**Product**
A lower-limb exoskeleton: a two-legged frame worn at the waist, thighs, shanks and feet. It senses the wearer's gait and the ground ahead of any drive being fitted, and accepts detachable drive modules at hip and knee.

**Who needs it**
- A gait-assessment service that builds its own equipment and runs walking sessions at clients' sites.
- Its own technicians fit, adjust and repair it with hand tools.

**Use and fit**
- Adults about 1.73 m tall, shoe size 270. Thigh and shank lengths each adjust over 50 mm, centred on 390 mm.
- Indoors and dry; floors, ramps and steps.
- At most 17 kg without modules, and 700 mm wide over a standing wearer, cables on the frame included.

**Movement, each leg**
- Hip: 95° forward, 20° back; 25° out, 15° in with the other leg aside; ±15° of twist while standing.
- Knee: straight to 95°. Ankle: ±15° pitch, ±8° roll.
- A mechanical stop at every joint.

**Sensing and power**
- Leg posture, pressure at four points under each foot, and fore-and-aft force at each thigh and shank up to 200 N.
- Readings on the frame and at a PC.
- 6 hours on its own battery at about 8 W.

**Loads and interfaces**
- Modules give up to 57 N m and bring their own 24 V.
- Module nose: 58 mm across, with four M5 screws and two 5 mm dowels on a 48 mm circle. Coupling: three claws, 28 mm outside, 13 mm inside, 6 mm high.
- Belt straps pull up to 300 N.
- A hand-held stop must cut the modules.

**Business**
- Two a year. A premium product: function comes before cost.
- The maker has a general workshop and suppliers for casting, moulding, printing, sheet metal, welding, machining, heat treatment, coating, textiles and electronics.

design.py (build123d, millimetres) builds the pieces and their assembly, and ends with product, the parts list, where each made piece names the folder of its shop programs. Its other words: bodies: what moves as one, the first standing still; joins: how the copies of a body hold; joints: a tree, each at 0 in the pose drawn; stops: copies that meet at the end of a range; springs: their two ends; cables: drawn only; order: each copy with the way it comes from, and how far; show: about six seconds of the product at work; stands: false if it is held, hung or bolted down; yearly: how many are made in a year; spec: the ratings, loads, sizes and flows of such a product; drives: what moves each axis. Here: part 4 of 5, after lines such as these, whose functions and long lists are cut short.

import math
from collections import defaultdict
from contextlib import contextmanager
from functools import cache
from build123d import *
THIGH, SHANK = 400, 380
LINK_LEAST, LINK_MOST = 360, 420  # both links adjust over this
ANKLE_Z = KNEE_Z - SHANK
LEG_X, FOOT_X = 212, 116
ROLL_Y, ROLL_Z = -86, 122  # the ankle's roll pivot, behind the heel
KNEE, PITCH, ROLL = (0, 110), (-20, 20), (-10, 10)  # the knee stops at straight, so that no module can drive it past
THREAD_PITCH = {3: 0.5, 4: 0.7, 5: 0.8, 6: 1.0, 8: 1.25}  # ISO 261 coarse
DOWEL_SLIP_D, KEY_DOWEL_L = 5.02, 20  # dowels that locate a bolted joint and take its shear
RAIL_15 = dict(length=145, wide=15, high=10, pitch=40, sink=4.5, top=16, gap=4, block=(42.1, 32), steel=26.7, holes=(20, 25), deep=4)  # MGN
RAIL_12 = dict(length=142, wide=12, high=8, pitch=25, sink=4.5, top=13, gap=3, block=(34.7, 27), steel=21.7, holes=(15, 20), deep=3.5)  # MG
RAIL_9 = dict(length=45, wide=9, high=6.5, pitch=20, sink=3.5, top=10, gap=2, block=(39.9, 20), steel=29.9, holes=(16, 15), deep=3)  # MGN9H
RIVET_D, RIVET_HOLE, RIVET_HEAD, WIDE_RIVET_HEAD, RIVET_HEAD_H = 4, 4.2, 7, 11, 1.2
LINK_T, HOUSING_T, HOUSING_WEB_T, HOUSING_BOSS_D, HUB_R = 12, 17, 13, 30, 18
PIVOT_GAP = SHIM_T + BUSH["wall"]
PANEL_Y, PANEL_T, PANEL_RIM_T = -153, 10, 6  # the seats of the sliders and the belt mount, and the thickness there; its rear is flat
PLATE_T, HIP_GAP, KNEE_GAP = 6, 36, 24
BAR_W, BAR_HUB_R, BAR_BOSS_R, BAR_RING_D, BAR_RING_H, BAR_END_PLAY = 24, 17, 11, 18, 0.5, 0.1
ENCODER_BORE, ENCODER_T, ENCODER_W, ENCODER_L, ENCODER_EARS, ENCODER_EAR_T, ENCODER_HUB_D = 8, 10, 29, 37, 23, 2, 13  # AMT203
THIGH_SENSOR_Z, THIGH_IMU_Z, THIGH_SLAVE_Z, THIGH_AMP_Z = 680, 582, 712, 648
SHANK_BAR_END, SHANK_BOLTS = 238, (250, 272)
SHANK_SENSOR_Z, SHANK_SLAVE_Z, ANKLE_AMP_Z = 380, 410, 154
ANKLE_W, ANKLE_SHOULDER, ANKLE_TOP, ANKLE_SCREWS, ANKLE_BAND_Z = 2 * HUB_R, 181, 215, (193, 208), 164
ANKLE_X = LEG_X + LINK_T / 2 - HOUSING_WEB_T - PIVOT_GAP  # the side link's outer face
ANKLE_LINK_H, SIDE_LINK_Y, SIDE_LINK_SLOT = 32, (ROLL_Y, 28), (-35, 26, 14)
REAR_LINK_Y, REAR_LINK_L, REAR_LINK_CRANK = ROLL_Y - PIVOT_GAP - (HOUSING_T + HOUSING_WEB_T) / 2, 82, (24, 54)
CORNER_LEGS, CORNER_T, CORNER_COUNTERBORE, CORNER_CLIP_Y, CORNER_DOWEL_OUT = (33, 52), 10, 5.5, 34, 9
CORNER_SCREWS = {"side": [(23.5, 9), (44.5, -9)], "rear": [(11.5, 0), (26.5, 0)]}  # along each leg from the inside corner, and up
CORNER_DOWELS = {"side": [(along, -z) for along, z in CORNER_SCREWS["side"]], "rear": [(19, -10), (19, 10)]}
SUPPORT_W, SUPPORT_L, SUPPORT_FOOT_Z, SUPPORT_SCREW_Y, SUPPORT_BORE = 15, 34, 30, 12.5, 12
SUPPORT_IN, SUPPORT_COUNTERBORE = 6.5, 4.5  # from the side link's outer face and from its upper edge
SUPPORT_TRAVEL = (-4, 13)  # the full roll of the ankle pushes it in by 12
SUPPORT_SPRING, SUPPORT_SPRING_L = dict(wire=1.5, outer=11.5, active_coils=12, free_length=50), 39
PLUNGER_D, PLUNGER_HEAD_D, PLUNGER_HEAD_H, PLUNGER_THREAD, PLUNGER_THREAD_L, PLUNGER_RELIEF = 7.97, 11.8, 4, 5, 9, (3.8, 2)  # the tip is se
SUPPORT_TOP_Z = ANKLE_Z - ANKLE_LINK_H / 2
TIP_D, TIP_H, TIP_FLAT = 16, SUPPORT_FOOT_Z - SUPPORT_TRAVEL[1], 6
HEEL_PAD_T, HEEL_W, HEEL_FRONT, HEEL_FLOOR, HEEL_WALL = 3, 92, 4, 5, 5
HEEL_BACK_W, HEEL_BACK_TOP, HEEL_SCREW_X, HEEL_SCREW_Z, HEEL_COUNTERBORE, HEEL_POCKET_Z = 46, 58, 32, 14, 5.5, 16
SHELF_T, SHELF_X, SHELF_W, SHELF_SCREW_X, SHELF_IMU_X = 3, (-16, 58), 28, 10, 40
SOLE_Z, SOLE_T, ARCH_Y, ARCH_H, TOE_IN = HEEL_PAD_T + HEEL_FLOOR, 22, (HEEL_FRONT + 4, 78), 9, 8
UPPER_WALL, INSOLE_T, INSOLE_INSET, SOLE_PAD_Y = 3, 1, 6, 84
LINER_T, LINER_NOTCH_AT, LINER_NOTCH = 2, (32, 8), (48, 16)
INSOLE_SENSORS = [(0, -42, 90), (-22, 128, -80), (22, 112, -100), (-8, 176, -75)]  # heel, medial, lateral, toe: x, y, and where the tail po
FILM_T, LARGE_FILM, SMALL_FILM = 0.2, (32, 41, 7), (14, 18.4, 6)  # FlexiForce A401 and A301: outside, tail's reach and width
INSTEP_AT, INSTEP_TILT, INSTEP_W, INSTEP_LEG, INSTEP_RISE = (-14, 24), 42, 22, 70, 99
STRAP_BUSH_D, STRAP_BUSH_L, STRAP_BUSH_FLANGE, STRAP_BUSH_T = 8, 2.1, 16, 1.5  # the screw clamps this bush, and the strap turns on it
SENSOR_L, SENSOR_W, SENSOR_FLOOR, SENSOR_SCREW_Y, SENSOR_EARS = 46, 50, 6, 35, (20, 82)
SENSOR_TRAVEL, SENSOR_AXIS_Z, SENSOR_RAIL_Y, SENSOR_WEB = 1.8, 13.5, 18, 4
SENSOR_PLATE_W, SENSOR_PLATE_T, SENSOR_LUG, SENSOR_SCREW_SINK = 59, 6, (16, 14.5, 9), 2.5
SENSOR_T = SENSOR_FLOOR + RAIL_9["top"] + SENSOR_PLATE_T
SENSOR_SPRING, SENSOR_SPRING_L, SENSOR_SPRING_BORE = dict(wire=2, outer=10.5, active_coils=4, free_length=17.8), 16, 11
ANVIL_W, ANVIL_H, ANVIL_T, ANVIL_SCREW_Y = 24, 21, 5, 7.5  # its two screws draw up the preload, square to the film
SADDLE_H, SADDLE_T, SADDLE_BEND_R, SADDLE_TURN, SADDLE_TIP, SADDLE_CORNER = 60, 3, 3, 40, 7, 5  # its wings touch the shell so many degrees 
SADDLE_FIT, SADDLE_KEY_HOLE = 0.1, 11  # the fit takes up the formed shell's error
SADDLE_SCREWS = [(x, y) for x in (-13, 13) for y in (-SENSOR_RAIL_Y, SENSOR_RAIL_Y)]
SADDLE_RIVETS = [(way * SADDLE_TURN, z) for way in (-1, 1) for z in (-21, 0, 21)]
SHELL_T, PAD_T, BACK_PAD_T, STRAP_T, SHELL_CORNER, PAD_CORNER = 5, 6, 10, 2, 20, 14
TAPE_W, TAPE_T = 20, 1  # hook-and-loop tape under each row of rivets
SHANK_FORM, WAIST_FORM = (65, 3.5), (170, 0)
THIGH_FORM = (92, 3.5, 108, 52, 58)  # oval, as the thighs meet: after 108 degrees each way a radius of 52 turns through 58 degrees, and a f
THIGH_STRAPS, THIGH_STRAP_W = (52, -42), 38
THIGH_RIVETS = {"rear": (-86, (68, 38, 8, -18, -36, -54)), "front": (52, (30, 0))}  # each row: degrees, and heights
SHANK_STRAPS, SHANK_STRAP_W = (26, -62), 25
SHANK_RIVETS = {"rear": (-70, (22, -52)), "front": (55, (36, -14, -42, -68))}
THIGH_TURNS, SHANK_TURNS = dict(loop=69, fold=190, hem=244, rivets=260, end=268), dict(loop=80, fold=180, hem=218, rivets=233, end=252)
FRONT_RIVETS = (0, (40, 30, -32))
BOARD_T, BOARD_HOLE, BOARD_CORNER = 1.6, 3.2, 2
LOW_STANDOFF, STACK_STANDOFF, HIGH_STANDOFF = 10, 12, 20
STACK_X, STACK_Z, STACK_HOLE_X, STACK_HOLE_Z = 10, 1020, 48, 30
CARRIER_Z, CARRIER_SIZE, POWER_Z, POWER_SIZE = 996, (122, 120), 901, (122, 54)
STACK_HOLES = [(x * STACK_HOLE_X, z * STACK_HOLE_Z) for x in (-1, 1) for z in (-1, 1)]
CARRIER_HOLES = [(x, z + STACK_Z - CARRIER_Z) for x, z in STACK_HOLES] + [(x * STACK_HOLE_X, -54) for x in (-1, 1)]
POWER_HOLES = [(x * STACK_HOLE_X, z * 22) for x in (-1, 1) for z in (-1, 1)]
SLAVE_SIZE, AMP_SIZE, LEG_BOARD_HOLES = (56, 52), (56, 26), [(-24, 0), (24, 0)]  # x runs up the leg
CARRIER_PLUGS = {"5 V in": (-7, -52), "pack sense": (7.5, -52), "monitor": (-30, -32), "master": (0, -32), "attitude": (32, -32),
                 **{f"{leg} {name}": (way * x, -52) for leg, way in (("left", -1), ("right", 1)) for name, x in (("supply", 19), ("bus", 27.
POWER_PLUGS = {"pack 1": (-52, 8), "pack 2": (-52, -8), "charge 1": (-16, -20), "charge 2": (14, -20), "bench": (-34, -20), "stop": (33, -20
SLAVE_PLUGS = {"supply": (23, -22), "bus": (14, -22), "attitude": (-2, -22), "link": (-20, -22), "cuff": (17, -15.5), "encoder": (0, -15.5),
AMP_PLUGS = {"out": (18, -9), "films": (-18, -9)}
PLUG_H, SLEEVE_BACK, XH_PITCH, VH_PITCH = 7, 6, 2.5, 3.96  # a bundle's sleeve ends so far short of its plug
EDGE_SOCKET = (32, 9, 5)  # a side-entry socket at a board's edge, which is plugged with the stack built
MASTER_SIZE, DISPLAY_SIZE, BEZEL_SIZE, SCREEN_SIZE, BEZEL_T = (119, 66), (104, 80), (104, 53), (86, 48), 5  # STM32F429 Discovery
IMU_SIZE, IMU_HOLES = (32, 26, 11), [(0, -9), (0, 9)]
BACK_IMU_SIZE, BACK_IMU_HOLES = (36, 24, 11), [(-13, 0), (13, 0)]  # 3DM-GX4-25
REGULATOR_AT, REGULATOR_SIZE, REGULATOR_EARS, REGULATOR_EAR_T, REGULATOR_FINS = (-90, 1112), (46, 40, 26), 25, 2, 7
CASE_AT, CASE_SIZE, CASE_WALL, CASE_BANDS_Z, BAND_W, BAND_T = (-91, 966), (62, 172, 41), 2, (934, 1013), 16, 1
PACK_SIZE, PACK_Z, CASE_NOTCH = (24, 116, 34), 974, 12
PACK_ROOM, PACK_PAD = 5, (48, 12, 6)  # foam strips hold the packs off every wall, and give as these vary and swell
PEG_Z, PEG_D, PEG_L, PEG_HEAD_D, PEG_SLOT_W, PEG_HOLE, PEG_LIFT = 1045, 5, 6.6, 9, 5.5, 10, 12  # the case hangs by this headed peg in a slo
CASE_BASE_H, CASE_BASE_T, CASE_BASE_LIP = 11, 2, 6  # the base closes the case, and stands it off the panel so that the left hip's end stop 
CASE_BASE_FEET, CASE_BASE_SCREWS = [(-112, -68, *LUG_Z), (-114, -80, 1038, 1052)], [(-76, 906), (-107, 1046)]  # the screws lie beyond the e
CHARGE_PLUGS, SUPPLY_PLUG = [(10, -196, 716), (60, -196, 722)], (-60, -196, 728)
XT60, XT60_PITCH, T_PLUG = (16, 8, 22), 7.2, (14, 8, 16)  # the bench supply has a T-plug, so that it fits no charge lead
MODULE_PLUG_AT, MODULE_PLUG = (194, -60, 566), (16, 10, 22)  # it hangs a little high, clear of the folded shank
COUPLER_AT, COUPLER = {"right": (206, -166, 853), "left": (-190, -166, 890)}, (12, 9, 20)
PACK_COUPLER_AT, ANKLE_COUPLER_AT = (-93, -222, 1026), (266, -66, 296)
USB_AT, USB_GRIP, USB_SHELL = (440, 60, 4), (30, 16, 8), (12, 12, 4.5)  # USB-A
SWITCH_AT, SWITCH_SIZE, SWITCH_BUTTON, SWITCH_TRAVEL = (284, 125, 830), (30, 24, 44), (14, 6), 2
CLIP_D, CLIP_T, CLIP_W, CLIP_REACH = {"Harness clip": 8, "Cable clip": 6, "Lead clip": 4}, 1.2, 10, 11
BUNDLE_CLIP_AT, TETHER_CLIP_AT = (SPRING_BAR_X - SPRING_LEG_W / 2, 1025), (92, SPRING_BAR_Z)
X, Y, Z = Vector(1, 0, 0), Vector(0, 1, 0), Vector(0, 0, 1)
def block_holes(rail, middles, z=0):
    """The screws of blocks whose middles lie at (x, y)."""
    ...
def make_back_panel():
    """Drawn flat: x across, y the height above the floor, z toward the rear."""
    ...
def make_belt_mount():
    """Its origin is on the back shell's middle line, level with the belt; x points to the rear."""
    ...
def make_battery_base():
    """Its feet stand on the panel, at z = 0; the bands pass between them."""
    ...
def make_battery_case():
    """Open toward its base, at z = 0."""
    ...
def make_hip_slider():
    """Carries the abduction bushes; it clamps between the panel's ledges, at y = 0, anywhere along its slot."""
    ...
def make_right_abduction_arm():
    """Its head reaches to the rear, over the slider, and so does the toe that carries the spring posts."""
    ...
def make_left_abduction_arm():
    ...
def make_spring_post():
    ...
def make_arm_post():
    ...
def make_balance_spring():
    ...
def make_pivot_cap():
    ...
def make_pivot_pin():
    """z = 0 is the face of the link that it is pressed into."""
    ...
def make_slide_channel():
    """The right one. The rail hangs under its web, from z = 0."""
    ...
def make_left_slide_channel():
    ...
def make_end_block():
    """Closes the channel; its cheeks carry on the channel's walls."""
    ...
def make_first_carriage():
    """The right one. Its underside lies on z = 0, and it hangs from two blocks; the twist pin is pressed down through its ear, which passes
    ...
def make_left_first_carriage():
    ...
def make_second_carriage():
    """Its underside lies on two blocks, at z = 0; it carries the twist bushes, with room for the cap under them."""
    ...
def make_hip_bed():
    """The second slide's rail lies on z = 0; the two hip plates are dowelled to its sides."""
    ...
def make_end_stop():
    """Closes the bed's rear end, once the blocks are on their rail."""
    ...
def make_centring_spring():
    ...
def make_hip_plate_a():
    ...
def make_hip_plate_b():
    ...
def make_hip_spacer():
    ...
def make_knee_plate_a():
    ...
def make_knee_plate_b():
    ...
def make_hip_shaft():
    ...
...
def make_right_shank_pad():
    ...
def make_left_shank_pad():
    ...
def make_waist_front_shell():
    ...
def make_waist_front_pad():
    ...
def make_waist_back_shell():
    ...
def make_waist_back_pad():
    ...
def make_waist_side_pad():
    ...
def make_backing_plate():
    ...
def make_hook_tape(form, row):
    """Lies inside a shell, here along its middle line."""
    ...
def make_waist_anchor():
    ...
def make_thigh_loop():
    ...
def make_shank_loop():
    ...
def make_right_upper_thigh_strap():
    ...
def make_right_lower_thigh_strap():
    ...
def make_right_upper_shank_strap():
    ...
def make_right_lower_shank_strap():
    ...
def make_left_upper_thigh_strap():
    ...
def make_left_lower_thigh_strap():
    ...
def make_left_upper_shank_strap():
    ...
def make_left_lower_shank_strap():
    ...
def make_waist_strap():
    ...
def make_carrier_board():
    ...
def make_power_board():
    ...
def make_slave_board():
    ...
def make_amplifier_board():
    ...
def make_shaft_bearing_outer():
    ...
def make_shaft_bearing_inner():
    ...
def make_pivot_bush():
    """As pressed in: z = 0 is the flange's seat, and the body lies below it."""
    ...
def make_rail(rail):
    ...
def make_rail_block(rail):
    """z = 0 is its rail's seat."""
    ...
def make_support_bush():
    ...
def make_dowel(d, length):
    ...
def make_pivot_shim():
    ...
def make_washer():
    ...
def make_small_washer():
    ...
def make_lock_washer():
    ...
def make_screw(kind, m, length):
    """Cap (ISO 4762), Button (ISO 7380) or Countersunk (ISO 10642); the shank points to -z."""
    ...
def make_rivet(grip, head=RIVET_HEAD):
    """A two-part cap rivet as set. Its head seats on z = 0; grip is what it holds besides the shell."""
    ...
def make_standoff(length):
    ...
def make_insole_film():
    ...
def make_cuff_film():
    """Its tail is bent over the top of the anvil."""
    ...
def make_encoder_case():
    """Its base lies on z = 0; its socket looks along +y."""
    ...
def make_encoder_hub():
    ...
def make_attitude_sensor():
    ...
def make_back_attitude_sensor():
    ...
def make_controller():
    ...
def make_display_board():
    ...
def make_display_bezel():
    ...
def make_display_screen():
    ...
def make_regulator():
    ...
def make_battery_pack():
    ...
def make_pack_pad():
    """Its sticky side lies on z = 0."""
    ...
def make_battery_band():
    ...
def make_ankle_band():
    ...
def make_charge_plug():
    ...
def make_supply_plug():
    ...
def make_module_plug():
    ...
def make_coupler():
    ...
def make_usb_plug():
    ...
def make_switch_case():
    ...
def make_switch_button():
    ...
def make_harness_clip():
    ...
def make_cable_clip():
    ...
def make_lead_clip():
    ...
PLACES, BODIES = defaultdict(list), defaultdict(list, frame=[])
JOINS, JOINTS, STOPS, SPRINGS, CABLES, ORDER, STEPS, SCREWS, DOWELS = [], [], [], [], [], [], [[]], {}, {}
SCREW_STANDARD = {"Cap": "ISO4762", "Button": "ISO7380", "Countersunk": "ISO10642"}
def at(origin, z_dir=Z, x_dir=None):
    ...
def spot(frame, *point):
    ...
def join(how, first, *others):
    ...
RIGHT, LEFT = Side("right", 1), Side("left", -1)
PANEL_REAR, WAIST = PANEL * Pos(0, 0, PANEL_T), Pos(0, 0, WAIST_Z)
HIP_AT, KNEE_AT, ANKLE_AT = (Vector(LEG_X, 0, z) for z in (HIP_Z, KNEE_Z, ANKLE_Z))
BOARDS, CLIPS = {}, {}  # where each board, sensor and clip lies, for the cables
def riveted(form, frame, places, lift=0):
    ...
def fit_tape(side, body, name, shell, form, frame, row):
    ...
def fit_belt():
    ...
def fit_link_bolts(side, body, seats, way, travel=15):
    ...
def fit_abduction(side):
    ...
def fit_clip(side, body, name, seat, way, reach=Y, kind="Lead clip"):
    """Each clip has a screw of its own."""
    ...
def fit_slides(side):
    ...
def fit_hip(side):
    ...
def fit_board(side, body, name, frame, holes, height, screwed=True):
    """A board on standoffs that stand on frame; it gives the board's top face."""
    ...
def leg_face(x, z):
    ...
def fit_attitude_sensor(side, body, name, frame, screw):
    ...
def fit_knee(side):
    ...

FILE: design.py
def fit_ankle(side):
    slide_face, pitch, roll = LEG_X + LINK_T / 2, at((ANKLE_X, 0, ANKLE_Z), X), at((FOOT_X, ROLL_Y, ROLL_Z), -Y)
    support, corner = Vector(ANKLE_X - SUPPORT_IN, 0, SUPPORT_TOP_Z), Vector(ANKLE_X, REAR_LINK_Y, ANKLE_Z)

    def holes(pattern, leg):
        return [corner + p for p in corner_holes(pattern, leg, side.sign)]

    with side.aside("ankle", X, 100):
        link = side.put("ankle link", "Ankle side link", Pos(ANKLE_X, 0, ANKLE_Z), even="z")
        side.pivot_pin("ankle link", link, pitch)
        side.dowels("ankle link", link, holes(CORNER_DOWELS, "side"), X, KEY_DOWEL_L, KEY_DOWEL_L - CORNER_DOWEL_OUT)
        with side.aside("support", -Z, 40):
            sleeve_copy = side.put("ankle link", "Support housing", Pos(support), even="x")
            join("press", side.put("ankle link", "Support bush", Pos(support.X, 0, SUPPORT_FOOT_Z), -Z, 20), sleeve_copy)
            plunger = side.put("support", "Support plunger", Pos(support.X, 0, TIP_H), Z, 90)
            tip = side.put("support", "Support tip", Pos(support.X, 0, 0), -Z, 20)
            side.spring("Support spring", Pos(support - Z * SUPPORT_SPRING_L), SUPPORT_SPRING_L, "support", "ankle link")
        side.screws("ankle link", "Cap", 4, 35, [support + Vector(0, way * SUPPORT_SCREW_Y, ANKLE_LINK_H - SUPPORT_COUNTERBORE) for way in (-1, 1)], Z)
        side.pivot_shim("ankle link", pitch)
        with side.aside("ankle housing", X, 40):
            housing = side.put("shank", "Ankle housing", Pos(ANKLE_X + PIVOT_GAP, 0, ANKLE_Z))
            join("tie", side.put("shank", "Ankle band", Pos(slide_face - HOUSING_WEB_T / 2, 0, ANKLE_BAND_Z), in_place="tied"), housing)
            side.pivot_bushes("shank", housing, pitch)
        side.pivot_cap("ankle link", pitch)
        side.pivot_screw("ankle link", pitch)
        channel = side.put("shank", "Shank channel", Pos(slide_face, 0, 0), X, 30)
        side.screws("shank", "Cap", 5, 16, [(slide_face + PLATE_T, 0, z) for z in ANKLE_SCREWS], X)
        BOARDS[side.name, "ankle", "Amplifier board"] = fit_board(side, "shank", "Amplifier board", leg_face(slide_face, ANKLE_AMP_Z), LEG_BOARD_HOLES, LOW_STANDOFF)
    washers, bolts = fit_link_bolts(side, "shank bar", [Vector(slide_face + PLATE_T, 0, z) for z in SHANK_BOLTS], X)
    heel = Pos(FOOT_X, ROLL_Y, 0)
    with side.aside("heel cuff", path=[X * (CORNER_DOWEL_OUT + 1), -Y * 260]):
        post = side.put("foot", "Heel post", heel, even="x")
        side.pivot_pin("foot", post, roll)
        side.pivot_shim("foot", roll)
        with side.aside("rear link", -Y, 40):
            rear = side.put("ankle link", "Ankle rear link", Pos(FOOT_X, REAR_LINK_Y + HOUSING_WEB_T / 2, ROLL_Z))
            side.pivot_bushes("ankle link", rear, roll)
            side.dowels("ankle link", rear, holes(CORNER_DOWELS, "rear"), -Y, KEY_DOWEL_L, KEY_DOWEL_L - CORNER_DOWEL_OUT)
            side.put("ankle link", "Ankle corner", Pos(corner), -Y, 70, "z")
            side.screws("ankle link", "Cap", 5, 16, [p - Y * (CORNER_T - CORNER_COUNTERBORE) for p in holes(CORNER_SCREWS, "rear")], -Y)
        side.pivot_cap("foot", roll)
        side.pivot_screw("foot", roll)
        with side.aside("heel back", -Y, 50):
            back = side.put("foot", "Heel back", heel, even="x")
            shelf = heel * Pos(0, 0, HEEL_BACK_TOP + SHELF_T / 2)
            side.put("foot", "Sensor shelf", shelf, Z, 20, "z")
            side.screws("foot", "Button", 3, 8, [spot(shelf, way * SHELF_SCREW_X, -LINK_T / 2, SHELF_T / 2) for way in (-1, 1)], Z)
            fit_attitude_sensor(side, "foot", "Heel attitude sensor", shelf * Pos(SHELF_IMU_X, -SHELF_W / 2, SHELF_T / 2), 14)
        seats = [spot(heel, x, HEEL_COUNTERBORE - LINK_T, z) for x, z in heel_screws()]
        side.screws("foot", "Cap", 5, 16, seats[2:], -Y)
        tray = side.put("foot", "Heel tray", Pos(FOOT_X, 0, 0), Y, 40, "x")
        side.screws("foot", "Cap", 5, 16, seats[:2], -Y)
        join("glue", side.put("foot", "Heel pad", Pos(FOOT_X, 0, 0), -Z, 20, "x"), tray, back)
        with side.aside("shoe", Y, 120):
            shoe = side.put("foot", side.handed("shoe"), Pos(FOOT_X, 0, 0), even="x")
            join("glue", side.put("foot", "Sole pad", Pos(FOOT_X, 0, SOLE_Z / 2), -Z, 20, "z"), shoe)
            with side.aside("insole", Z, 120):
                bed = Pos(FOOT_X, 0, SOLE_Z + SOLE_T + INSOLE_T)
                liner = side.put("foot", "Insole liner", bed * Pos(0, 0, FILM_T + LINER_T / 2), even="z")
                join("glue", liner, *side.several("foot", "Insole film", [bed * Location((x, y, 0), (0, 0, turn)) for x, y, turn in INSOLE_SENSORS], -Z, 10))
                insole = side.put("foot", "Insole", bed * Pos(0, 0, -INSOLE_T / 2), -Z, 10, "z")
                join("sew", liner, insole)
            join("rests", insole, shoe)
        instep = Location((FOOT_X, *INSTEP_AT), (90 - INSTEP_TILT, 0, 0))
        side.step([side.copy("foot", "Instep strap", instep, "x"), side.copy("foot", "Instep buckle", instep, "z")], Plane(instep).y_dir, 120)
        for way in (-1, 1):
            seat = at(spot(instep, way * HEEL_W / 2, 0, 0), way * X)
            side.put("foot", "Strap bush", seat, way * X, 15)
            side.screws("foot", "Button", 4, 8, [spot(seat, 0, 0, STRAP_BUSH_L + STRAP_BUSH_T)], way * X)
    side.screws("ankle link", "Cap", 5, 16, [p + X * (CORNER_T - CORNER_COUNTERBORE) for p in holes(CORNER_SCREWS, "side")], X)
    fit_clip(side, "ankle link", "ankle clip", corner + Vector(CORNER_T, CORNER_CLIP_Y), X, -Z)
    side.joint("shank length", "slide", "shank bar", "shank", (LEG_X, 0, SHANK_BOLTS[0]), -Z, (LINK_LEAST - SHANK, LINK_MOST - SHANK), [(bolt, channel) for bolt in bolts], holds_by=[washers[0], channel], lifted=True)
    side.joint("pitch", "hinge", "shank", "ankle link", ANKLE_AT, X, PITCH, [(link, housing)] * 2, holds_by="load", lifted=True)
    side.joint("support", "slide", "ankle link", "support", support, Z, SUPPORT_TRAVEL, [(plunger, sleeve_copy), (tip, sleeve_copy)], holds_by="load", lifted=True)
    side.joint("roll", "hinge", "ankle link", "foot", roll.position, Y, ROLL, [(rear, post)] * 2, holds_by="load", lifted=True)


def fit_cuff_sensor(side, limb, link, x, z):
    body, anvils = f"{limb} cuff", []
    BOARDS[side.name, limb, "sensor"] = frame = at((x, 0, z), -X, -Y)
    floor = frame * Pos(0, 0, SENSOR_FLOOR)
    with side.aside(f"{limb} sensor", -X, 30):
        side.put(link, "Sensor base", frame)
        for middle in SENSOR_RAILS:
            side.rail(link, RAIL_9, floor * Pos(*middle), 8)
        side.several(body, "Rail block 9", [floor * Pos(*middle) for middle in SENSOR_RAILS], Y, 50)
        slider = side.put(body, "Sensor slider", frame, -X, 25)  # screwed to the blocks on their rails, so that it takes their spacing
        side.screws(body, "Button", 3, 6, [spot(frame, p) for p in block_holes(RAIL_9, SENSOR_RAILS, SENSOR_T - SENSOR_SCREW_SINK)], -X)
        for end in (1, -1):
            seat, face = frame * at((end * SENSOR_WEB / 2, 0, SENSOR_AXIS_Z), end * X), frame * at((end * SENSOR_L / 2, 0, SENSOR_AXIS_Z), -end * X, Z)
            side.spring("Sensor spring", seat, SENSOR_SPRING_L, body, link, travel=30)
            with side.aside(f"{limb} {'rear' if end > 0 else 'front'} anvil", -end * Y, 20):
                anvils.append(side.put(link, "Sensor anvil", face))
                film_copy = side.put(link, "Cuff film", face, -X, 20)
                join("glue", film_copy, anvils[-1], side.put(link, "Sensor puck", seat * Pos(0, 0, SENSOR_SPRING_L), end * Y, 15))
            side.screws(link, "Button", 3, 12, [spot(face, *p, -ANVIL_T) for p in ANVIL_SCREWS], -end * Y)
    side.screws(link, "Countersunk", 4, 10, [spot(floor, 0, way * SENSOR_SCREW_Y, 0) for way in (-1, 1)], -X)
    side.joint(f"{limb} sensor", "slide", link, body, frame.position, Y, (-SENSOR_TRAVEL, SENSOR_TRAVEL), [(slider, anvil) for anvil in anvils])


def fit_cuff(side, limb, form, straps, width, turns, rows):
    body, cuff = f"{limb} cuff", Pos(spot(BOARDS[side.name, limb, "sensor"], 0, 0, SENSOR_T + SADDLE_T + SADDLE_FIT))
    with side.aside(f"{limb} shell", -X, 5):
        shell = side.put(body, side.handed(f"{limb} shell"), cuff, even="x")
        saddle = side.put(body, f"{limb.capitalize()} saddle", cuff, X, 40)
        side.rivets(body, "Saddle rivet", riveted(form, cuff, SADDLE_RIVETS, SADDLE_FIT + SADDLE_T), saddle, shell)
        tapes = [fit_tape(side, body, f"{limb.capitalize()} {name} tape", shell, form, cuff, row) for name, row in rows.items()]
        for level, height in zip(("upper", "lower"), straps):
            seat = cuff * on_form(form, turns["loop"], height).location
            loop = side.put(body, f"{limb.capitalize()} loop", seat, Plane(seat).z_dir, 20)
            side.rivets(body, "Loop rivet", [seat * Pos(0, 0, STRAP_T)], loop, shell)
            strap = side.put(body, side.handed(f"{level} {limb} strap"), cuff, even="x", in_place="threaded")
            side.rivets(body, "Strap rivet", riveted(form, cuff, strap_rivets(turns["rivets"], height, width), 2 * STRAP_T), strap, shell)
            join("tie", strap, loop)
    side.screws(body, "Button", 4, 8, [spot(cuff, SADDLE_FIT, *p) for p in SADDLE_SCREWS], -X, 30, Z * 130)
    join("glue", side.put(body, side.handed(f"{limb} pad"), cuff, form_axis(form).direction, 200, "x"), *tapes)


def fit_electrics():
    fit = RIGHT
    BOARDS["power"] = fit_board(fit, "frame", "Power board", PANEL_REAR * Pos(STACK_X, POWER_Z), POWER_HOLES, LOW_STANDOFF)
    BOARDS["carrier"] = carrier = fit_board(fit, "frame", "Carrier board", PANEL_REAR * Pos(STACK_X, CARRIER_Z), CARRIER_HOLES, LOW_STANDOFF, False)
    fit.screws("frame", "Button", 3, 6, [spot(carrier, *p) for p in CARRIER_HOLES[4:]], -Y)
    BOARDS["master"] = fit_board(fit, "frame", "Controller", carrier * Pos(0, STACK_Z - CARRIER_Z), STACK_HOLES, STACK_STANDOFF, False)
    BOARDS["monitor"] = fit_board(fit, "frame", "Controller", BOARDS["master"], STACK_HOLES, STACK_STANDOFF, False)
    fit.several("frame", f"Standoff {STACK_STANDOFF}", [BOARDS["monitor"] * Pos(*p) for p in STACK_HOLES], -Y, 30)
    BOARDS["display"] = display = BOARDS["monitor"] * Pos(0, 0, STACK_STANDOFF + BOARD_T)
    fit.step([fit.copy("frame", "Display board", display * Pos(0, 0, -BOARD_T)), fit.copy("frame", "Display bezel", display), fit.copy("frame", "Display screen", display * Pos(0, 0, BEZEL_T))], -Y, 30)
    fit.screws("frame", "Button", 3, 6, [spot(display, *p) for p in STACK_HOLES], -Y)
    BOARDS["regulator"] = regulator = PANEL_REAR * Pos(*REGULATOR_AT)
    fit.put("frame", "Regulator", regulator, -Y)
    fit.screws("frame", "Button", 3, 8, [spot(regulator, 0, way * REGULATOR_EARS, REGULATOR_EAR_T) for way in (-1, 1)], -Y)
    base = fit.put("frame", "Battery base", PANEL_REAR * Pos(*CASE_AT), -Y)
    fit.screws("frame", "Countersunk", 4, 16, [spot(PANEL_REAR, *p, CASE_BASE_H) for p in CASE_BASE_SCREWS], -Y)
    with fit.aside("battery case", path=[Z * PEG_LIFT, -Y * 60]):
        case = fit.put("frame", "Battery case", PANEL_REAR * Pos(*CASE_AT, CASE_BASE_H))
        bay, (wide, long, deep) = PANEL_REAR * Pos(CASE_AT[0], PACK_Z, CASE_BASE_H), PACK_SIZE
        walls = [at((way * (wide + PACK_ROOM), end * long / 4, deep / 2), -way * X, Y) for way in (-1, 1) for end in (-1, 1)]
        ends = [at((0, end * (long / 2 + PACK_ROOM), deep - PACK_PAD[1] / 2 + 2), -end * Y, X) for end in (-1, 1)]
        backs = [at((0, end * long / 4, deep + PACK_ROOM), -Z, X) for end in (-1, 1)]
        join("glue", case, *fit.several("frame", "Pack pad", [bay * seat for seat in backs + walls + ends], Y, 50))
        for way in (-1, 1):
            fit.put("frame", "Battery pack", bay * Pos(way * wide / 2, 0), Y, 50)
    for z in CASE_BANDS_Z:
        join("tie", fit.put("frame", "Battery band", Pos(CASE_AT[0], PANEL_Y - PANEL_T - CASE_BASE_H - (CASE_SIZE[2] - CASE_BASE_T) / 2, z), in_place="tied"), case, base)
    fit_clip(fit, "frame", "tether clip", spot(PANEL_REAR, *TETHER_CLIP_AT), -Y, Z)
    for side in (RIGHT, LEFT):
        fit_clip(side, "frame", "bundle clip", spot(PANEL_REAR, *BUNDLE_CLIP_AT), -Y, -X, "Cable clip")
        side.put("thigh", "Module plug", Pos(*MODULE_PLUG_AT), -Y, 30, "x")
        fit.put("frame", "Supply coupler", Pos(*COUPLER_AT[side.name]), -Y, 30)
        side.put("shank bar", "Ankle coupler", Pos(*ANKLE_COUPLER_AT), -Y, 30, "x")
    fit.put("frame", "Pack coupler", Location(PACK_COUPLER_AT, (0, 0, 180)), -Y, 30)
    fit.several("frame", "Charge plug", [Pos(*p) for p in CHARGE_PLUGS], -Y, 30)
    fit.put("frame", "Supply plug", Pos(*SUPPLY_PLUG), -Y, 30)
    fit.put("frame", "USB plug", Pos(*USB_AT), Z, 30)
    switch = [fit.copy("frame", "Switch case", Pos(*SWITCH_AT)), fit.copy("stop button", "Switch button", Pos(*SWITCH_AT))]
    fit.step(switch, X)
    JOINTS.append({"name": "stop", "type": "slide", "on": "frame", "moves": "stop button", "at": list(SWITCH_AT), "axis": [0, 0, -1], "range": [0, SWITCH_TRAVEL], "holds_by": switch})


fit_belt()
for leg in (RIGHT, LEFT):
    fit_abduction(leg)
    fit_slides(leg)
    fit_hip(leg)
    fit_knee(leg)
    fit_ankle(leg)
    fit_cuff_sensor(leg, "thigh", "thigh", LEG_X - KNEE_GAP / 2, THIGH_SENSOR_Z)
    fit_cuff_sensor(leg, "shank", "shank bar", LEG_X - LINK_T / 2, SHANK_SENSOR_Z)
for leg in (RIGHT, LEFT):
    fit_cuff(leg, "thigh", THIGH_FORM, THIGH_STRAPS, THIGH_STRAP_W, THIGH_TURNS, THIGH_RIVETS)
    fit_cuff(leg, "shank", SHANK_FORM, SHANK_STRAPS, SHANK_STRAP_W, SHANK_TURNS, SHANK_RIVETS)
fit_electrics()


# ================================================================ harness
# Every lead has a socket of its own. The crimp housings at the boards, and the ties that bind the other leads to the clipped ones, are left out
BUNDLE, WHITE_LEAD, RED_LEAD, BLACK_LEAD = "#d8cbd0 plastic", "#ececec plastic", "#c22a3c plastic", "black rubber"
BUS_D, CLIPPED_D, LEAD_D, WIRE_D, FINE_D = CLIP_D["Cable clip"], CLIP_D["Lead clip"], 3, 1.8, 1.2

HIP_LOOPS = {  # from the carrier board to each hip: the bus to the outer clip, and the modules' lead to the inner
    "right": ([(42, -210, 908), (52, -202, 850), (90, -196, 826), (126, -194, 866), (142, -192, 946), (167, -181, 992)], [(46, -218, 904), (38, -210, 820), (84, -202, 794), (130, -202, 842), (156, -198, 920), (182, -178, 962)]),
    "left": ([(-20, -218, 904), (-34, -206, 815), (-78, -198, 780), (-145, -194, 790), (-215, -184, 815), (-246, -182, 880), (-222, -190, 936), (-186, -188, 966), (-170, -174, 996)], [(-28, -210, 908), (-34, -198, 842), (-70, -190, 800), (-135, -184, 804), (-200, -180, 828), (-222, -174, 884), (-196, -170, 950)]),
}
SUPPLY_LOOPS = {  # from the carrier board to each leg's coupler
    "right": [(31, -204, 920), (47, -214, 860), (74, -196, 795), (125, -190, 776), (184, -176, 796)],
    "left": [(-10, -204, 920), (-24, -212, 860), (-54, -204, 834), (-93, -196, 840), (-140, -190, 840), (-180, -176, 844)],
}


def cable(d, finish, *stations):
    """stations: (body, point), or (body, point, direction) where the direction is given."""
    points = [Vector(station[1]) for station in stations]
    through = []
    for k, (body, _, *given) in enumerate(stations):
        way = Vector(given[0]) if given else (points[k + 1] - points[k]).normalized() + (points[k] - points[k - 1]).normalized()
        through.append([body, [round(v, 1) for v in points[k]], [round(v, 3) + 0 for v in way.normalized()]])
    CABLES.append({"d": d, "finish": finish, "through": through})


def sleeved(d, finish, *stations, ends=(0, -1)):
    """A bundle of thin wires in a sleeve; at the ends named, the wires alone go on into a plug."""
    stations = list(stations)
    for end in ends:
        body, point, way = plug = stations[end]
        stations[end] = (body, point + way * SLEEVE_BACK * (-1 if end else 1), way)
        cable(WIRE_D, WHITE_LEAD, *((stations[end], plug) if end else (plug, stations[end])))
    cable(d, finish, *stations)


def leaves(body, board, plug, aside=(0, 0)):
    return body, spot(board, plug[0] + aside[0], plug[1] + aside[1], PLUG_H), Plane(board).z_dir


def enters(body, board, plug, aside=(0, 0)):
    body, point, way = leaves(body, board, plug, aside)
    return body, point, -way


def hanging(points):
    return [("frame", p) for p in points]


def wire_leg(side):
    def via(body, *point, way=None):
        return (side.own(body), side.flip(point), *([side.flip(way)] if way else []))

    def clip(body, name, way, aside=0):
        return via(body, *(CLIPS[side.name, name] + X * aside), way=way)

    def board(limb, name):
        return side.place(BOARDS[side.name, limb, name], "y")

    def beside(body, frame, *point):
        return side.own(body), spot(frame, *point)

    def carrier(name):
        return leaves("frame", BOARDS["carrier"], CARRIER_PLUGS[f"{side.name} {name}"])

    thigh, shank, ankle = side.own("thigh"), side.own("shank bar"), side.own("shank")
    upper, lower, insole_amp = board("thigh", "Slave board"), board("shank", "Slave board"), board("ankle", "Amplifier board")
    (outer, inner), coupler, pair_off = HIP_LOOPS[side.name], Vector(COUPLER_AT[side.name]), CLIPPED_D / 2
    # The loops between the clips at hip and knee are long enough to lie round a module's nose at full flexion
    sleeved(BUS_D, BUNDLE, carrier("bus"), *hanging(outer), clip("frame", "bundle clip", Z), via("frame", 188, -172, 1048), via("hip arm", 222, -178, 1010), via("hip fork", 256, -160, 944), via("hip fork", 266, -100, 930), via("hip fork", 252, -56, 962),
            clip("hip fork", "outer hip clip", -Z), via("hip fork", 246, -60, 880), via("hip fork", 254, -66, 826), via("thigh bar", 262, -36, 798), via("thigh bar", 262, -4, 820), via("thigh bar", 243, 14, 838), clip("thigh bar", "bus clip", -Z), via("thigh", 284, 6, 760),
            beside("thigh", upper, 26, -14, 44), enters(thigh, upper, SLAVE_PLUGS["bus"]))  # its last bow gives the slack for the longest thigh
    sleeved(BUS_D, BUNDLE, carrier("modules"), *hanging(inner), via("hip fork", 172, -128, 915), via("hip fork", 166, -84, 922), via("hip fork", 174, -52, 950), clip("hip fork", "inner hip clip", -Z), via("hip fork", 178, -60, 884),
            via("hip fork", 172, -76, 842), via("thigh bar", 170, -54, 820), via("thigh bar", 184, -28, 830), clip("thigh bar", "modules clip", -Z), via("thigh bar", 196, -34, 778),
            via("thigh", 198, -88, 724), via("thigh", 198, -104, 666), via("thigh", 195, -70, 608), via("thigh", *MODULE_PLUG_AT, way=-Z), ends=(0,))  # its bow gives the slack for the longest thigh
    sleeved(LEAD_D, BUNDLE, carrier("supply"), *hanging(SUPPLY_LOOPS[side.name]), ("frame", coupler - Z * COUPLER[2], Z), ends=(0,))
    sleeved(CLIPPED_D, BUNDLE, ("frame", coupler, Z), via("hip fork", 222, -150, 935), via("hip fork", 248, -100, 925), via("hip fork", 254, -62, 862), via("thigh bar", 240, -20, 832), clip("thigh bar", "supply clip", -Z),
            via("thigh bar", 260, -22, 782), beside("thigh", upper, 40, -8, 40), enters(thigh, upper, SLAVE_PLUGS["supply"]), ends=(-1,))  # its last bow gives the slack for the longest thigh
    sleeved(CLIPPED_D, BUNDLE, leaves(thigh, upper, SLAVE_PLUGS["link"]), beside("thigh", upper, -44, -22, 30), via("thigh", 252, -14, 600), clip("thigh", "outer knee clip", -Z), via("thigh", 244, -2, 528), via("thigh", 250, 44, 534), via("thigh", 252, 84, 512),
            via("shank bar", 244, 74, 478), via("shank bar", 230, 38, 474), clip("shank bar", "upper shank clip", -Z, pair_off), via("shank bar", 224, 36, 436), via("shank bar", 250, 42, 440), via("shank bar", 274, 18, 440), beside("shank bar", lower, -6, -26, 38), enters(shank, lower, SLAVE_PLUGS["link"]))
    sleeved(LEAD_D, WHITE_LEAD, leaves(thigh, upper, SLAVE_PLUGS["attitude"]), beside("thigh", upper, -14, -26, 34), via("thigh", 268, -30, 630), via("thigh", 250, -30, 588),
            via("thigh", LEG_X + IMU_SIZE[0] / 2, -BAR_W / 2 - PLATE_T - IMU_SIZE[2] / 2, THIGH_IMU_Z, way=-X), ends=(0,))
    socket = spot(BOARDS[side.name, "encoder"], 0, ENCODER_L - ENCODER_W / 2, ENCODER_T / 2)
    sleeved(CLIPPED_D, WHITE_LEAD, via("thigh", *socket, way=-Y), via("thigh", 180, -48, 505), via("thigh", 176, -40, 560), via("thigh", 182, -24, 578), clip("thigh", "inner knee clip", -Z), via("thigh", 184, -2, 528), via("thigh", 186, 44, 532), via("thigh", 196, 80, 510),
            via("shank bar", 208, 70, 478), via("shank bar", 216, 38, 474), clip("shank bar", "upper shank clip", -Z, -pair_off), via("shank bar", 221, 38, 430), via("shank bar", 250, 46, 434), via("shank bar", 276, 20, 430), beside("shank bar", lower, 6, -24, 36), enters(shank, lower, SLAVE_PLUGS["encoder"]), ends=(-1,))
    for limb, link, slave in (("thigh", "thigh", upper), ("shank", "shank bar", lower)):
        amp, sensor = board(limb, "Amplifier board"), BOARDS[side.name, limb, "sensor"]
        crown = (spot(slave, *SLAVE_PLUGS["cuff"], 24) + spot(amp, *AMP_PLUGS["out"], 24)) / 2 + side.flip(X) * 12 * (limb == "shank")
        cable(WIRE_D, WHITE_LEAD, leaves(side.own(link), slave, SLAVE_PLUGS["cuff"]), *([beside(link, slave, 17, -24, 38)] if limb == "shank" else []), (side.own(link), crown + side.flip(X) * 4 * (limb == "shank")), enters(side.own(link), amp, AMP_PLUGS["out"]))
        for way in (-1, 1):
            tail = spot(sensor, way * (SENSOR_L / 2 + SMALL_FILM[1] - (ANVIL_H - SENSOR_AXIS_Z + FILM_T)), 0, ANVIL_H)
            out = side.flip(spot(amp, AMP_PLUGS["films"][0], 0, PLUG_H + 10))
            cable(FINE_D, WHITE_LEAD, leaves(side.own(link), amp, AMP_PLUGS["films"], (way * FINE_D, 0)), via(link, out.X, -way * 22, out.Z - 10), via(link, out.X - 8, -way * 44, tail.Z - 16), via(link, tail.X + 14, -way * 46, tail.Z), via(link, *tail, way=way * Y))
    sleeved(LEAD_D, BUNDLE, leaves(shank, lower, SLAVE_PLUGS["insole"]), beside("shank bar", lower, -34, -20, 26), via("shank bar", 234, 20, 372), clip("shank bar", "lower shank clip", -Z, -pair_off), via("shank bar", 238, 26, 336),
            via("shank bar", 260, -32, 326), via("shank bar", *ANKLE_COUPLER_AT, way=-Z), ends=(0,))
    sleeved(LEAD_D, BUNDLE, via("shank bar", *(Vector(ANKLE_COUPLER_AT) - Z * COUPLER[2]), way=-Z), via("shank", 268, -54, 222), beside("shank", insole_amp, 34, -9, 30), enters(ankle, insole_amp, AMP_PLUGS["out"]), ends=(-1,))
    heel_sensor = spot(BOARDS[side.name, "Heel attitude sensor"], IMU_SIZE[0] / 2, 0, IMU_SIZE[2] / 2)
    sleeved(CLIPPED_D, BUNDLE, leaves(shank, lower, SLAVE_PLUGS["attitude"]), beside("shank bar", lower, -16, -28, 32), beside("shank bar", lower, -38, -18, 30), via("shank bar", 238, 22, 370), clip("shank bar", "lower shank clip", -Z, pair_off), via("shank bar", 242, 24, 338),
            via("shank bar", 252, -34, 320), via("shank", 254, -82, 240), via("shank", 262, -12, 146), via("ankle link", 236, -36, 122), clip("ankle link", "ankle clip", -Y), via("ankle link", 218, -120, 114), via("foot", 206, -116, 76), via("foot", *heel_sensor, way=-X), ends=(0,))
    splice = Vector(FOOT_X + 28, 20, SOLE_Z + SOLE_T + INSOLE_T + LEAD_D / 2)
    sleeved(LEAD_D, WHITE_LEAD, leaves(ankle, insole_amp, AMP_PLUGS["films"]), beside("shank", insole_amp, -16, 0, 30), via("shank", 250, 40, 150), via("ankle link", 200, 44, 165), via("foot", FOOT_X + 34, 4, 145), via("foot", FOOT_X + 27, -8, 100, way=-Z),
            via("foot", FOOT_X + 29, -4, 50), via("foot", *splice, way=Y), ends=(0,))
    for x, y, turn in INSOLE_SENSORS:
        tail = X.rotate(Axis.Z, turn)
        end = Vector(FOOT_X + x, y, splice.Z - (LEAD_D - FINE_D) / 2) + tail * LARGE_FILM[1]
        cable(FINE_D, WHITE_LEAD, via("foot", *splice, way=Y), *([via("foot", FOOT_X + 14, 36, end.Z)] if y < 0 else []), via("foot", *end, way=-tail))


def wire_back():
    power, carrier = BOARDS["power"], BOARDS["carrier"]
    for k, way in enumerate((1, -1)):
        x, plug = CASE_AT[0] + way * PACK_SIZE[0] / 2, POWER_PLUGS[f"pack {k + 1}"]
        for aside, finish in ((-XH_PITCH / 2, RED_LEAD), (XH_PITCH / 2, BLACK_LEAD)):
            across = X * (way * XH_PITCH + aside)
            pole = Vector(PACK_COUPLER_AT) + across
            cable(WIRE_D, finish, ("frame", (x + aside, -187, PACK_Z + PACK_SIZE[1] / 2), Z), *hanging([(x + aside, -188, 1056), Vector(CASE_AT[0], -205, 1068) + across, Vector(CASE_AT[0], -220, 1052) + across]), ("frame", pole, -Z))
            cable(WIRE_D, finish, ("frame", pole - Z * COUPLER[2], -Z), *hanging([Vector(-105, -221, 965) + across, (-90 + across.X, -221, 914 + across.X), (-56, -219, POWER_Z + plug[1] + aside)]), enters("frame", power, plug, (0, aside)))
    for name, (x, y, z), loop in (("charge 1", CHARGE_PLUGS[0], []), ("charge 2", CHARGE_PLUGS[1], []), ("bench", SUPPLY_PLUG, [(-104, -200, 720), (-150, -200, 625), (-176, -200, 640), (-150, -204, 790), (-96, -204, 815)])):
        for way in (-1, 1):
            plug, aside = POWER_PLUGS[name], way * XT60_PITCH / 2
            cable(LEAD_D, RED_LEAD, leaves("frame", power, plug, (way * VH_PITCH * (1 if loop else 0.5), 0)), ("frame", (STACK_X + plug[0] + aside - 8 * bool(loop), -206, 850)),
                  *hanging([(a + aside, b + aside, c) for a, b, c in loop]), ("frame", (x + aside, y, z), -Z))
    x, y, z = SWITCH_AT
    for pole in (-1.5, -0.5, 0.5, 1.5):  # the outer pair goes to the stop switch's first contact, the inner pair to its second
        aside = pole * XH_PITCH
        cable(WIRE_D, RED_LEAD, leaves("frame", power, POWER_PLUGS["stop"], (pole * VH_PITCH, 0)), *hanging([(56 + aside, -196, 852), (90, -190 + aside, 832), (120 + aside, -186, 868), (132 + aside, -186, 950), (164, -188 + aside, 1010)]),
              ("right hip arm", (206, -148 + aside, 1014)), ("right hip fork", (254, -108 + aside, 962)), ("right hip fork", (260, -56 + aside, 860)), ("right thigh", (252, 38 + aside, 760)), ("right thigh", (252, 62 + aside, 676)),
              ("frame", (x - 4 + aside, y - 16, 716)), ("frame", (x + aside, y, z - SWITCH_SIZE[2]), Z))
    regulator = [spot(BOARDS["regulator"], REGULATOR_SIZE[0] / 2, z, 10) for z in (-10, 10)]
    sleeved(CLIPPED_D, BLACK_LEAD, leaves("frame", power, POWER_PLUGS["regulator"]), *hanging([(70, -206, 928), (86, -192, 990), (74, -202, 1060), (10, -216, 1082), (-42, -186, 1094)]), ("frame", regulator[0], -X), ends=(0,))
    sleeved(LEAD_D, WHITE_LEAD, ("frame", regulator[1], X), *hanging([(-52, -186, 1108), (-55, -194, 1050), (-54, -198, 985), (-26, -210, 954)]), enters("frame", carrier, CARRIER_PLUGS["5 V in"]), ends=(-1,))
    cable(WIRE_D, BLACK_LEAD, leaves("frame", power, POWER_PLUGS["pack sense"]), enters("frame", carrier, CARRIER_PLUGS["pack sense"]))
    mouth = EDGE_SOCKET[2] / 2
    for name in ("master", "monitor"):
        cable(WIRE_D, WHITE_LEAD, leaves("frame", carrier, CARRIER_PLUGS[name]), ("frame", spot(BOARDS[name], 0, -MASTER_SIZE[1] / 2, mouth), Z))
    cable(FINE_D, WHITE_LEAD, ("frame", spot(BOARDS["monitor"], 0, MASTER_SIZE[1] / 2, mouth), Z), *hanging([spot(BOARDS["monitor"], 0, *p) for p in ((46, 0), (53, 6), (47, 11))]),
          ("frame", spot(BOARDS["display"], 0, DISPLAY_SIZE[1] / 2, -BOARD_T - mouth), -Z))
    top = spot(BOARDS["back attitude"], BACK_IMU_SIZE[0] / 2, 0, BACK_IMU_SIZE[2] / 2)
    sleeved(LEAD_D, WHITE_LEAD, ("frame", top, Z), ("frame", (top.X - 6, PANEL_Y - PANEL_T / 2, 1124), -Y), *hanging([(10, -184, 1140), (70, -182, 1140), (104, -176, 1105), (98, -180, 1030), (72, -208, 975)]),
            enters("frame", carrier, CARRIER_PLUGS["attitude"]), ends=(-1,))
    joint = ("frame", (214, -226, 554), (0.35, 0, -1))
    cable(CLIPPED_D, WHITE_LEAD, ("frame", spot(BOARDS["master"], MASTER_SIZE[0] / 2, 0, 2), X), *hanging([(104, -192, 1018), (116, -176, 1032)]), ("frame", CLIPS["right", "tether clip"], -X), *hanging([(80, -184, 1040), (92, -208, 990), (124, -224, 865), (152, -226, 775), (176, -226, 670)]), joint)
    cable(CLIPPED_D, BLACK_LEAD, joint, *hanging([(265, -212, 433), (328, -160, 280), (385, -50, 100), (402, 36, 14)]), ("frame", USB_AT, X))


wire_back()
for leg in (RIGHT, LEFT):
    wire_leg(leg)


def copies(name, piece):
    return [place * piece for place in PLACES[name]]


if __name__ == "__main__":
    assembly = Compound(children=[
        *copies("Back panel", make_back_panel()),  # Back panel
        *copies("Spring post", make_spring_post()),  # Spring post
        *copies("Belt mount", make_belt_mount()),  # Belt mount
        *copies("Back attitude sensor", make_back_attitude_sensor()),  # Back attitude sensor
        *copies("Small washer", make_small_washer()),  # Small washer
        *copies("Waist back shell", make_waist_back_shell()),  # Waist back shell
        *copies("Waist front shell", make_waist_front_shell()),  # Waist front shell
        *copies("Waist anchor", make_waist_anchor()),  # Waist anchor
        *copies("Loop rivet", make_rivet(STRAP_T)),  # Loop rivet
        *copies("Waist tape", make_hook_tape(WAIST_FORM, FRONT_RIVETS)),  # Waist tape
        *copies("Pad rivet", make_rivet(TAPE_T)),  # Pad rivet
        *copies("Waist front pad", make_waist_front_pad()),  # Waist front pad
        *copies("Waist strap", make_waist_strap()),  # Waist strap
        *copies("Strap rivet", make_rivet(2 * STRAP_T, WIDE_RIVET_HEAD)),  # Strap rivet
        *copies("Waist side pad", make_waist_side_pad()),  # Waist side pad
        *copies("Backing plate", make_backing_plate()),  # Backing plate
        *copies("Waist back pad", make_waist_back_pad()),  # Waist back pad
        *copies("Right abduction arm", make_right_abduction_arm()),  # Right abduction arm
        *copies("Arm post", make_arm_post()),  # Arm post
        *copies("Pivot pin", make_pivot_pin()),  # Pivot pin
        *copies("Pivot shim", make_pivot_shim()),  # Pivot shim
        *copies("Hip slider", make_hip_slider()),  # Hip slider
        *copies("Pivot bush", make_pivot_bush()),  # Pivot bush
        *copies("Pivot cap", make_pivot_cap()),  # Pivot cap
        *copies("Lock washer", make_lock_washer()),  # Lock washer
        *copies("Balance spring", make_balance_spring()),  # Balance spring
        *copies("Slide channel", make_slide_channel()),  # Slide channel
        *copies("Rail 15", make_rail(RAIL_15)),  # Rail 15
        *copies("Centring spring", make_centring_spring()),  # Centring spring
        *copies("First carriage", make_first_carriage()),  # First carriage
        *copies("Rail block 15", make_rail_block(RAIL_15)),  # Rail block 15
        *copies("Second carriage", make_second_carriage()),  # Second carriage
        *copies("Rail block 12", make_rail_block(RAIL_12)),  # Rail block 12
        *copies("End block", make_end_block()),  # End block
        *copies("Hip bed", make_hip_bed()),  # Hip bed
        *copies("Rail 12", make_rail(RAIL_12)),  # Rail 12
        *copies("End stop", make_end_stop()),  # End stop
        *copies("Hip plate B", make_hip_plate_b()),  # Hip plate B
        *copies("Shaft bearing outer", make_shaft_bearing_outer()),  # Shaft bearing outer
        *copies("Shaft bearing inner", make_shaft_bearing_inner()),  # Shaft bearing inner
        *copies("Hip spacer", make_hip_spacer()),  # Hip spacer
        *copies("Thigh bar", make_thigh_bar()),  # Thigh bar
        *copies("Hip plate A", make_hip_plate_a()),  # Hip plate A
        *copies("Hip shaft", make_hip_shaft()),  # Hip shaft
        *copies("Cable clip", make_cable_clip()),  # Cable clip
        *copies("Lead clip", make_lead_clip()),  # Lead clip
        *copies("Thigh channel", make_thigh_channel()),  # Thigh channel
        *copies("Knee plate B", make_knee_plate_b()),  # Knee plate B
        *copies("Shank bar", make_shank_bar()),  # Shank bar
        *copies("Knee plate A", make_knee_plate_a()),  # Knee plate A
        *copies("Knee shaft", make_knee_shaft()),  # Knee shaft
        *copies("Harness clip", make_harness_clip()),  # Harness clip
        *copies("Encoder case", make_encoder_case()),  # Encoder case
        *copies("Encoder hub", make_encoder_hub()),  # Encoder hub
        *copies("Thigh attitude sensor", make_attitude_sensor()),  # Thigh attitude sensor
        *copies("Washer", make_washer()),  # Washer
        *copies("Board tray", make_board_tray()),  # Board tray
        *copies("Slave board", make_slave_board()),  # Slave board
        *copies("Amplifier board", make_amplifier_board()),  # Amplifier board
        *copies("Ankle side link", make_ankle_side_link()),  # Ankle side link
        *copies("Support housing", make_support_housing()),  # Support housing
        *copies("Support bush", make_support_bush()),  # Support bush
        *copies("Support plunger", make_support_plunger()),  # Support plunger
        *copies("Support tip", make_support_tip()),  # Support tip
        *copies("Support spring", make_support_spring()),  # Support spring
        *copies("Ankle housing", make_ankle_housing()),  # Ankle housing
        *copies("Ankle band", make_ankle_band()),  # Ankle band
        *copies("Shank channel", make_shank_channel()),  # Shank channel
        *copies("Heel post", make_heel_post()),  # Heel post
        *copies("Ankle rear link", make_ankle_rear_link()),  # Ankle rear link
        *copies("Ankle corner", make_ankle_corner()),  # Ankle corner
        *copies("Heel back", make_heel_back()),  # Heel back
        *copies("Sensor shelf", make_sensor_shelf()),  # Sensor shelf
        *copies("Heel attitude sensor", make_attitude_sensor()),  # Heel attitude sensor
        *copies("Heel tray", make_heel_tray()),  # Heel tray
        *copies("Heel pad", make_heel_pad()),  # Heel pad
        *copies("Right shoe", make_right_shoe()),  # Right shoe
        *copies("Sole pad", make_sole_pad()),  # Sole pad
        *copies("Insole liner", make_insole_liner()),  # Insole liner
        *copies("Insole film", make_insole_film()),  # Insole film
        *copies("Insole", make_insole()),  # Insole
        *copies("Instep strap", make_instep_strap()),  # Instep strap
        *copies("Instep buckle", make_instep_buckle()),  # Instep buckle
        *copies("Strap bush", make_strap_bush()),  # Strap bush
        *copies("Sensor base", make_sensor_base()),  # Sensor base
        *copies("Rail 9", make_rail(RAIL_9)),  # Rail 9
        *copies("Sensor slider", make_sensor_slider()),  # Sensor slider
        *copies("Rail block 9", make_rail_block(RAIL_9)),  # Rail block 9
        *copies("Sensor spring", make_sensor_spring()),  # Sensor spring
        *copies("Sensor anvil", make_sensor_anvil()),  # Sensor anvil
        *copies("Cuff film", make_cuff_film()),  # Cuff film
        *copies("Sensor puck", make_sensor_puck()),  # Sensor puck
        *copies("Left abduction arm", make_left_abduction_arm()),  # Left abduction arm
        *copies("Left slide channel", make_left_slide_channel()),  # Left slide channel
        *copies("Left first carriage", make_left_first_carriage()),  # Left first carriage
        *copies("Left shoe", make_left_shoe()),  # Left shoe
        *copies("Right thigh shell", make_right_thigh_shell()),  # Right thigh shell
        *copies("Thigh saddle", make_thigh_saddle()),  # Thigh saddle
        *copies("Saddle rivet", make_rivet(SADDLE_FIT + SADDLE_T)),  # Saddle rivet
        *copies("Thigh rear tape", make_hook_tape(THIGH_FORM, THIGH_RIVETS["rear"])),  # Thigh rear tape
        *copies("Thigh front tape", make_hook_tape(THIGH_FORM, THIGH_RIVETS["front"])),  # Thigh front tape
        *copies("Thigh loop", make_thigh_loop()),  # Thigh loop
        *copies("Right upper thigh strap", make_right_upper_thigh_strap()),  # Right upper thigh strap
        *copies("Right lower thigh strap", make_right_lower_thigh_strap()),  # Right lower thigh strap
        *copies("Right thigh pad", make_right_thigh_pad()),  # Right thigh pad
        *copies("Right shank shell", make_right_shank_shell()),  # Right shank shell
        *copies("Shank saddle", make_shank_saddle()),  # Shank saddle
        *copies("Shank rear tape", make_hook_tape(SHANK_FORM, SHANK_RIVETS["rear"])),  # Shank rear tape
        *copies("Shank front tape", make_hook_tape(SHANK_FORM, SHANK_RIVETS["front"])),  # Shank front tape
        *copies("Shank loop", make_shank_loop()),  # Shank loop
        *copies("Right upper shank strap", make_right_upper_shank_strap()),  # Right upper shank strap
        *copies("Right lower shank strap", make_right_lower_shank_strap()),  # Right lower shank strap
        *copies("Right shank pad", make_right_shank_pad()),  # Right shank pad
        *copies("Left thigh shell", make_left_thigh_shell()),  # Left thigh shell
        *copies("Left upper thigh strap", make_left_upper_thigh_strap()),  # Left upper thigh strap
        *copies("Left lower thigh strap", make_left_lower_thigh_strap()),  # Left lower thigh strap
        *copies("Left thigh pad", make_left_thigh_pad()),  # Left thigh pad
        *copies("Left shank shell", make_left_shank_shell()),  # Left shank shell
        *copies("Left upper shank strap", make_left_upper_shank_strap()),  # Left upper shank strap
        *copies("Left lower shank strap", make_left_lower_shank_strap()),  # Left lower shank strap
        *copies("Left shank pad", make_left_shank_pad()),  # Left shank pad
        *copies("Power board", make_power_board()),  # Power board
        *copies("Carrier board", make_carrier_board()),  # Carrier board
        *copies("Controller", make_controller()),  # Controller
        *copies("Display board", make_display_board()),  # Display board
        *copies("Display bezel", make_display_bezel()),  # Display bezel
        *copies("Display screen", make_display_screen()),  # Display screen
        *copies("Regulator", make_regulator()),  # Regulator
        *copies("Battery base", make_battery_base()),  # Battery base
        *copies("Battery case", make_battery_case()),  # Battery case
        *copies("Pack pad", make_pack_pad()),  # Pack pad
        *copies("Battery pack", make_battery_pack()),  # Battery pack
        *copies("Battery band", make_battery_band()),  # Battery band
        *copies("Module plug", make_module_plug()),  # Module plug
        *copies("Supply coupler", make_coupler()),  # Supply coupler
        *copies("Ankle coupler", make_coupler()),  # Ankle coupler
        *copies("Pack coupler", make_coupler()),  # Pack coupler
        *copies("Charge plug", make_charge_plug()),  # Charge plug
        *copies("Supply plug", make_supply_plug()),  # Supply plug
        *copies("USB plug", make_usb_plug()),  # USB plug
        *copies("Switch case", make_switch_case()),  # Switch case
        *copies("Switch button", make_switch_button()),  # Switch button
        *copies("Button screw M3x6", make_screw("Button", 3, 6)),  # Button screw M3x6
        *copies("Button screw M3x8", make_screw("Button", 3, 8)),  # Button screw M3x8
        *copies("Button screw M3x12", make_screw("Button", 3, 12)),  # Button screw M3x12
        *copies("Button screw M3x14", make_screw("Button", 3, 14)),  # Button screw M3x14
        *copies("Button screw M3x16", make_screw("Button", 3, 16)),  # Button screw M3x16
        *copies("Button screw M4x8", make_screw("Button", 4, 8)),  # Button screw M4x8
        *copies("Button screw M4x12", make_screw("Button", 4, 12)),  # Button screw M4x12
        *copies("Button screw M4x16", make_screw("Button", 4, 16)),  # Button screw M4x16
        *copies("Cap screw M3x6", make_screw("Cap", 3, 6)),  # Cap screw M3x6
        *copies("Cap screw M3x8", make_screw("Cap", 3, 8)),  # Cap screw M3x8
        *copies("Cap screw M3x10", make_screw("Cap", 3, 10)),  # Cap screw M3x10
        *copies("Cap screw M3x16", make_screw("Cap", 3, 16)),  # Cap screw M3x16
        *copies("Cap screw M3x25", make_screw("Cap", 3, 25)),  # Cap screw M3x25
        *copies("Cap screw M4x20", make_screw("Cap", 4, 20)),  # Cap screw M4x20
        *copies("Cap screw M4x35", make_screw("Cap", 4, 35)),  # Cap screw M4x35
        *copies("Cap screw M5x16", make_screw("Cap", 5, 16)),  # Cap screw M5x16
        *copies("Cap screw M5x25", make_screw("Cap", 5, 25)),  # Cap screw M5x25
        *copies("Cap screw M5x50", make_screw("Cap", 5, 50)),  # Cap screw M5x50
        *copies("Cap screw M6x20", make_screw("Cap", 6, 20)),  # Cap screw M6x20
        *copies("Countersunk screw M4x10", make_screw("Countersunk", 4, 10)),  # Countersunk screw M4x10
        *copies("Countersunk screw M4x16", make_screw("Countersunk", 4, 16)),  # Countersunk screw M4x16
        *copies("Countersunk screw M5x12", make_screw("Countersunk", 5, 12)),  # Countersunk screw M5x12
        *copies("Dowel 5x14", make_dowel(5, 14)),  # Dowel 5x14
        *copies("Dowel 5x20", make_dowel(5, 20)),  # Dowel 5x20
        *copies("Dowel 5x30", make_dowel(5, 30)),  # Dowel 5x30
        *copies("Dowel 5x35", make_dowel(5, 35)),  # Dowel 5x35
        *copies("Dowel 5x45", make_dowel(5, 45)),  # Dowel 5x45
        *copies("Dowel 8x20", make_dowel(8, 20)),  # Dowel 8x20
        *copies("Standoff 10", make_standoff(10)),  # Standoff 10
        *copies("Standoff 12", make_standoff(12)),  # Standoff 12
        *copies("Standoff 20", make_standoff(20)),  # Standoff 20
    ])

CLEAR_ANODISED, BLUE_ANODISED, BLACK_ANODISED = "#d9dcdf anodised aluminium", "#1d3f7c anodised aluminium", "#26282c anodised aluminium"
BLACK, WEBBING = "#202226 plastic", "#34363b plastic"
AL_6061, AL_7075, AL_5052, STAINLESS_303, SHAFT_STEEL = "aluminium 6061-T6", "aluminium 7075-T6", "aluminium 5052-H32", "stainless steel 303", "alloy steel 42CrMo4"
MADE = {
    (AL_6061, CLEAR_ANODISED): ["Belt mount", "End block", "Hip bed", "End stop", "Hip spacer", "Thigh channel", "Shank channel", "Ankle corner", "Support housing", "Heel post", "Heel back", "Heel tray",
                                "Sensor shelf", "Sensor base", "Sensor slider", "Sensor anvil"],
    (AL_7075, CLEAR_ANODISED): ["Back panel", "Right abduction arm", "Left abduction arm", "First carriage", "Left first carriage", "Second carriage", "Hip plate A", "Hip plate B", "Knee plate A", "Knee plate B", "Ankle housing", "Pivot cap"],
    (AL_7075, BLUE_ANODISED): ["Hip slider", "Slide channel", "Left slide channel", "Thigh bar", "Shank bar", "Ankle side link", "Ankle rear link"],
    (AL_5052, CLEAR_ANODISED): ["Board tray", "Backing plate"],
    (AL_5052, BLACK_ANODISED): ["Thigh saddle", "Shank saddle"],
    (STAINLESS_303, "stainless steel"): ["Spring post", "Arm post", "Strap bush", "Support plunger", "Support tip"],
    ("stainless steel 304", "stainless steel"): ["Waist anchor"],
    (SHAFT_STEEL, "nickel"): ["Hip shaft", "Knee shaft", "Pivot pin"],
    ("spring steel", "steel"): ["Balance spring", "Centring spring", "Support spring", "Sensor spring"],
    (AL_6061, "aluminium"): ["Sensor puck"],
    ("PETG", "#f08a1c plastic"): ["Battery base", "Battery case"],
    ("ABS", "#2b2e34 plastic"): ["Waist front shell", "Waist back shell", "Right thigh shell", "Left thigh shell", "Right shank shell", "Left shank shell"],
    ("foam", "black rubber"): ["Waist front pad", "Waist back pad", "Waist side pad", "Right thigh pad", "Left thigh pad", "Right shank pad", "Left shank pad"],
    ("rubber", "black rubber"): ["Heel pad", "Sole pad"],
    ("PP", "white plastic"): ["Insole"],
    ("felt", "#3a3c40 plastic"): ["Insole liner"],
    ("FR4", "#2f7d45 plastic"): ["Carrier board", "Power board"],
    ("FR4", "#d98a26 plastic"): ["Slave board", "Amplifier board"],
}

PIECES = {name: {"folder": name.lower().replace(" ", "_"), "material": material, "finish": finish} for (material, finish), names in MADE.items() for name in names}


def thread(male, m, start, end, x=0, y=0):
    return {"male": male, "d": m, "pitch": THREAD_PITCH[m], "from": [x, y, start], "to": [x, y, end]}


def bought(name, sold_as, material, finish, grams, **more):
    PIECES[name] = {"bought": sold_as, "material": material, "finish": finish, "grams": grams, **more}


PIECES["Insole"]["flexible"] = True
PIECES["Support plunger"]["threads"] = [thread(True, PLUNGER_THREAD, -PLUNGER_RELIEF[1], -PLUNGER_THREAD_L)]
PIECES["Support tip"]["threads"] = [thread(False, PLUNGER_THREAD, TIP_H, TIP_H - PLUNGER_THREAD_L - 2)]
PIECES.update({name: {"bought": f"{SCREW_STANDARD[kind]} M{m}x{length}"} for name, (kind, m, length) in SCREWS.items()})
for name, (d, length) in DOWELS.items():
    bought(name, f"hardened dowel pin {d} m6 x {length}, steel, ISO 8734", "bearing steel 100Cr6", "steel", round(0.00616 * d**2 * length, 1))
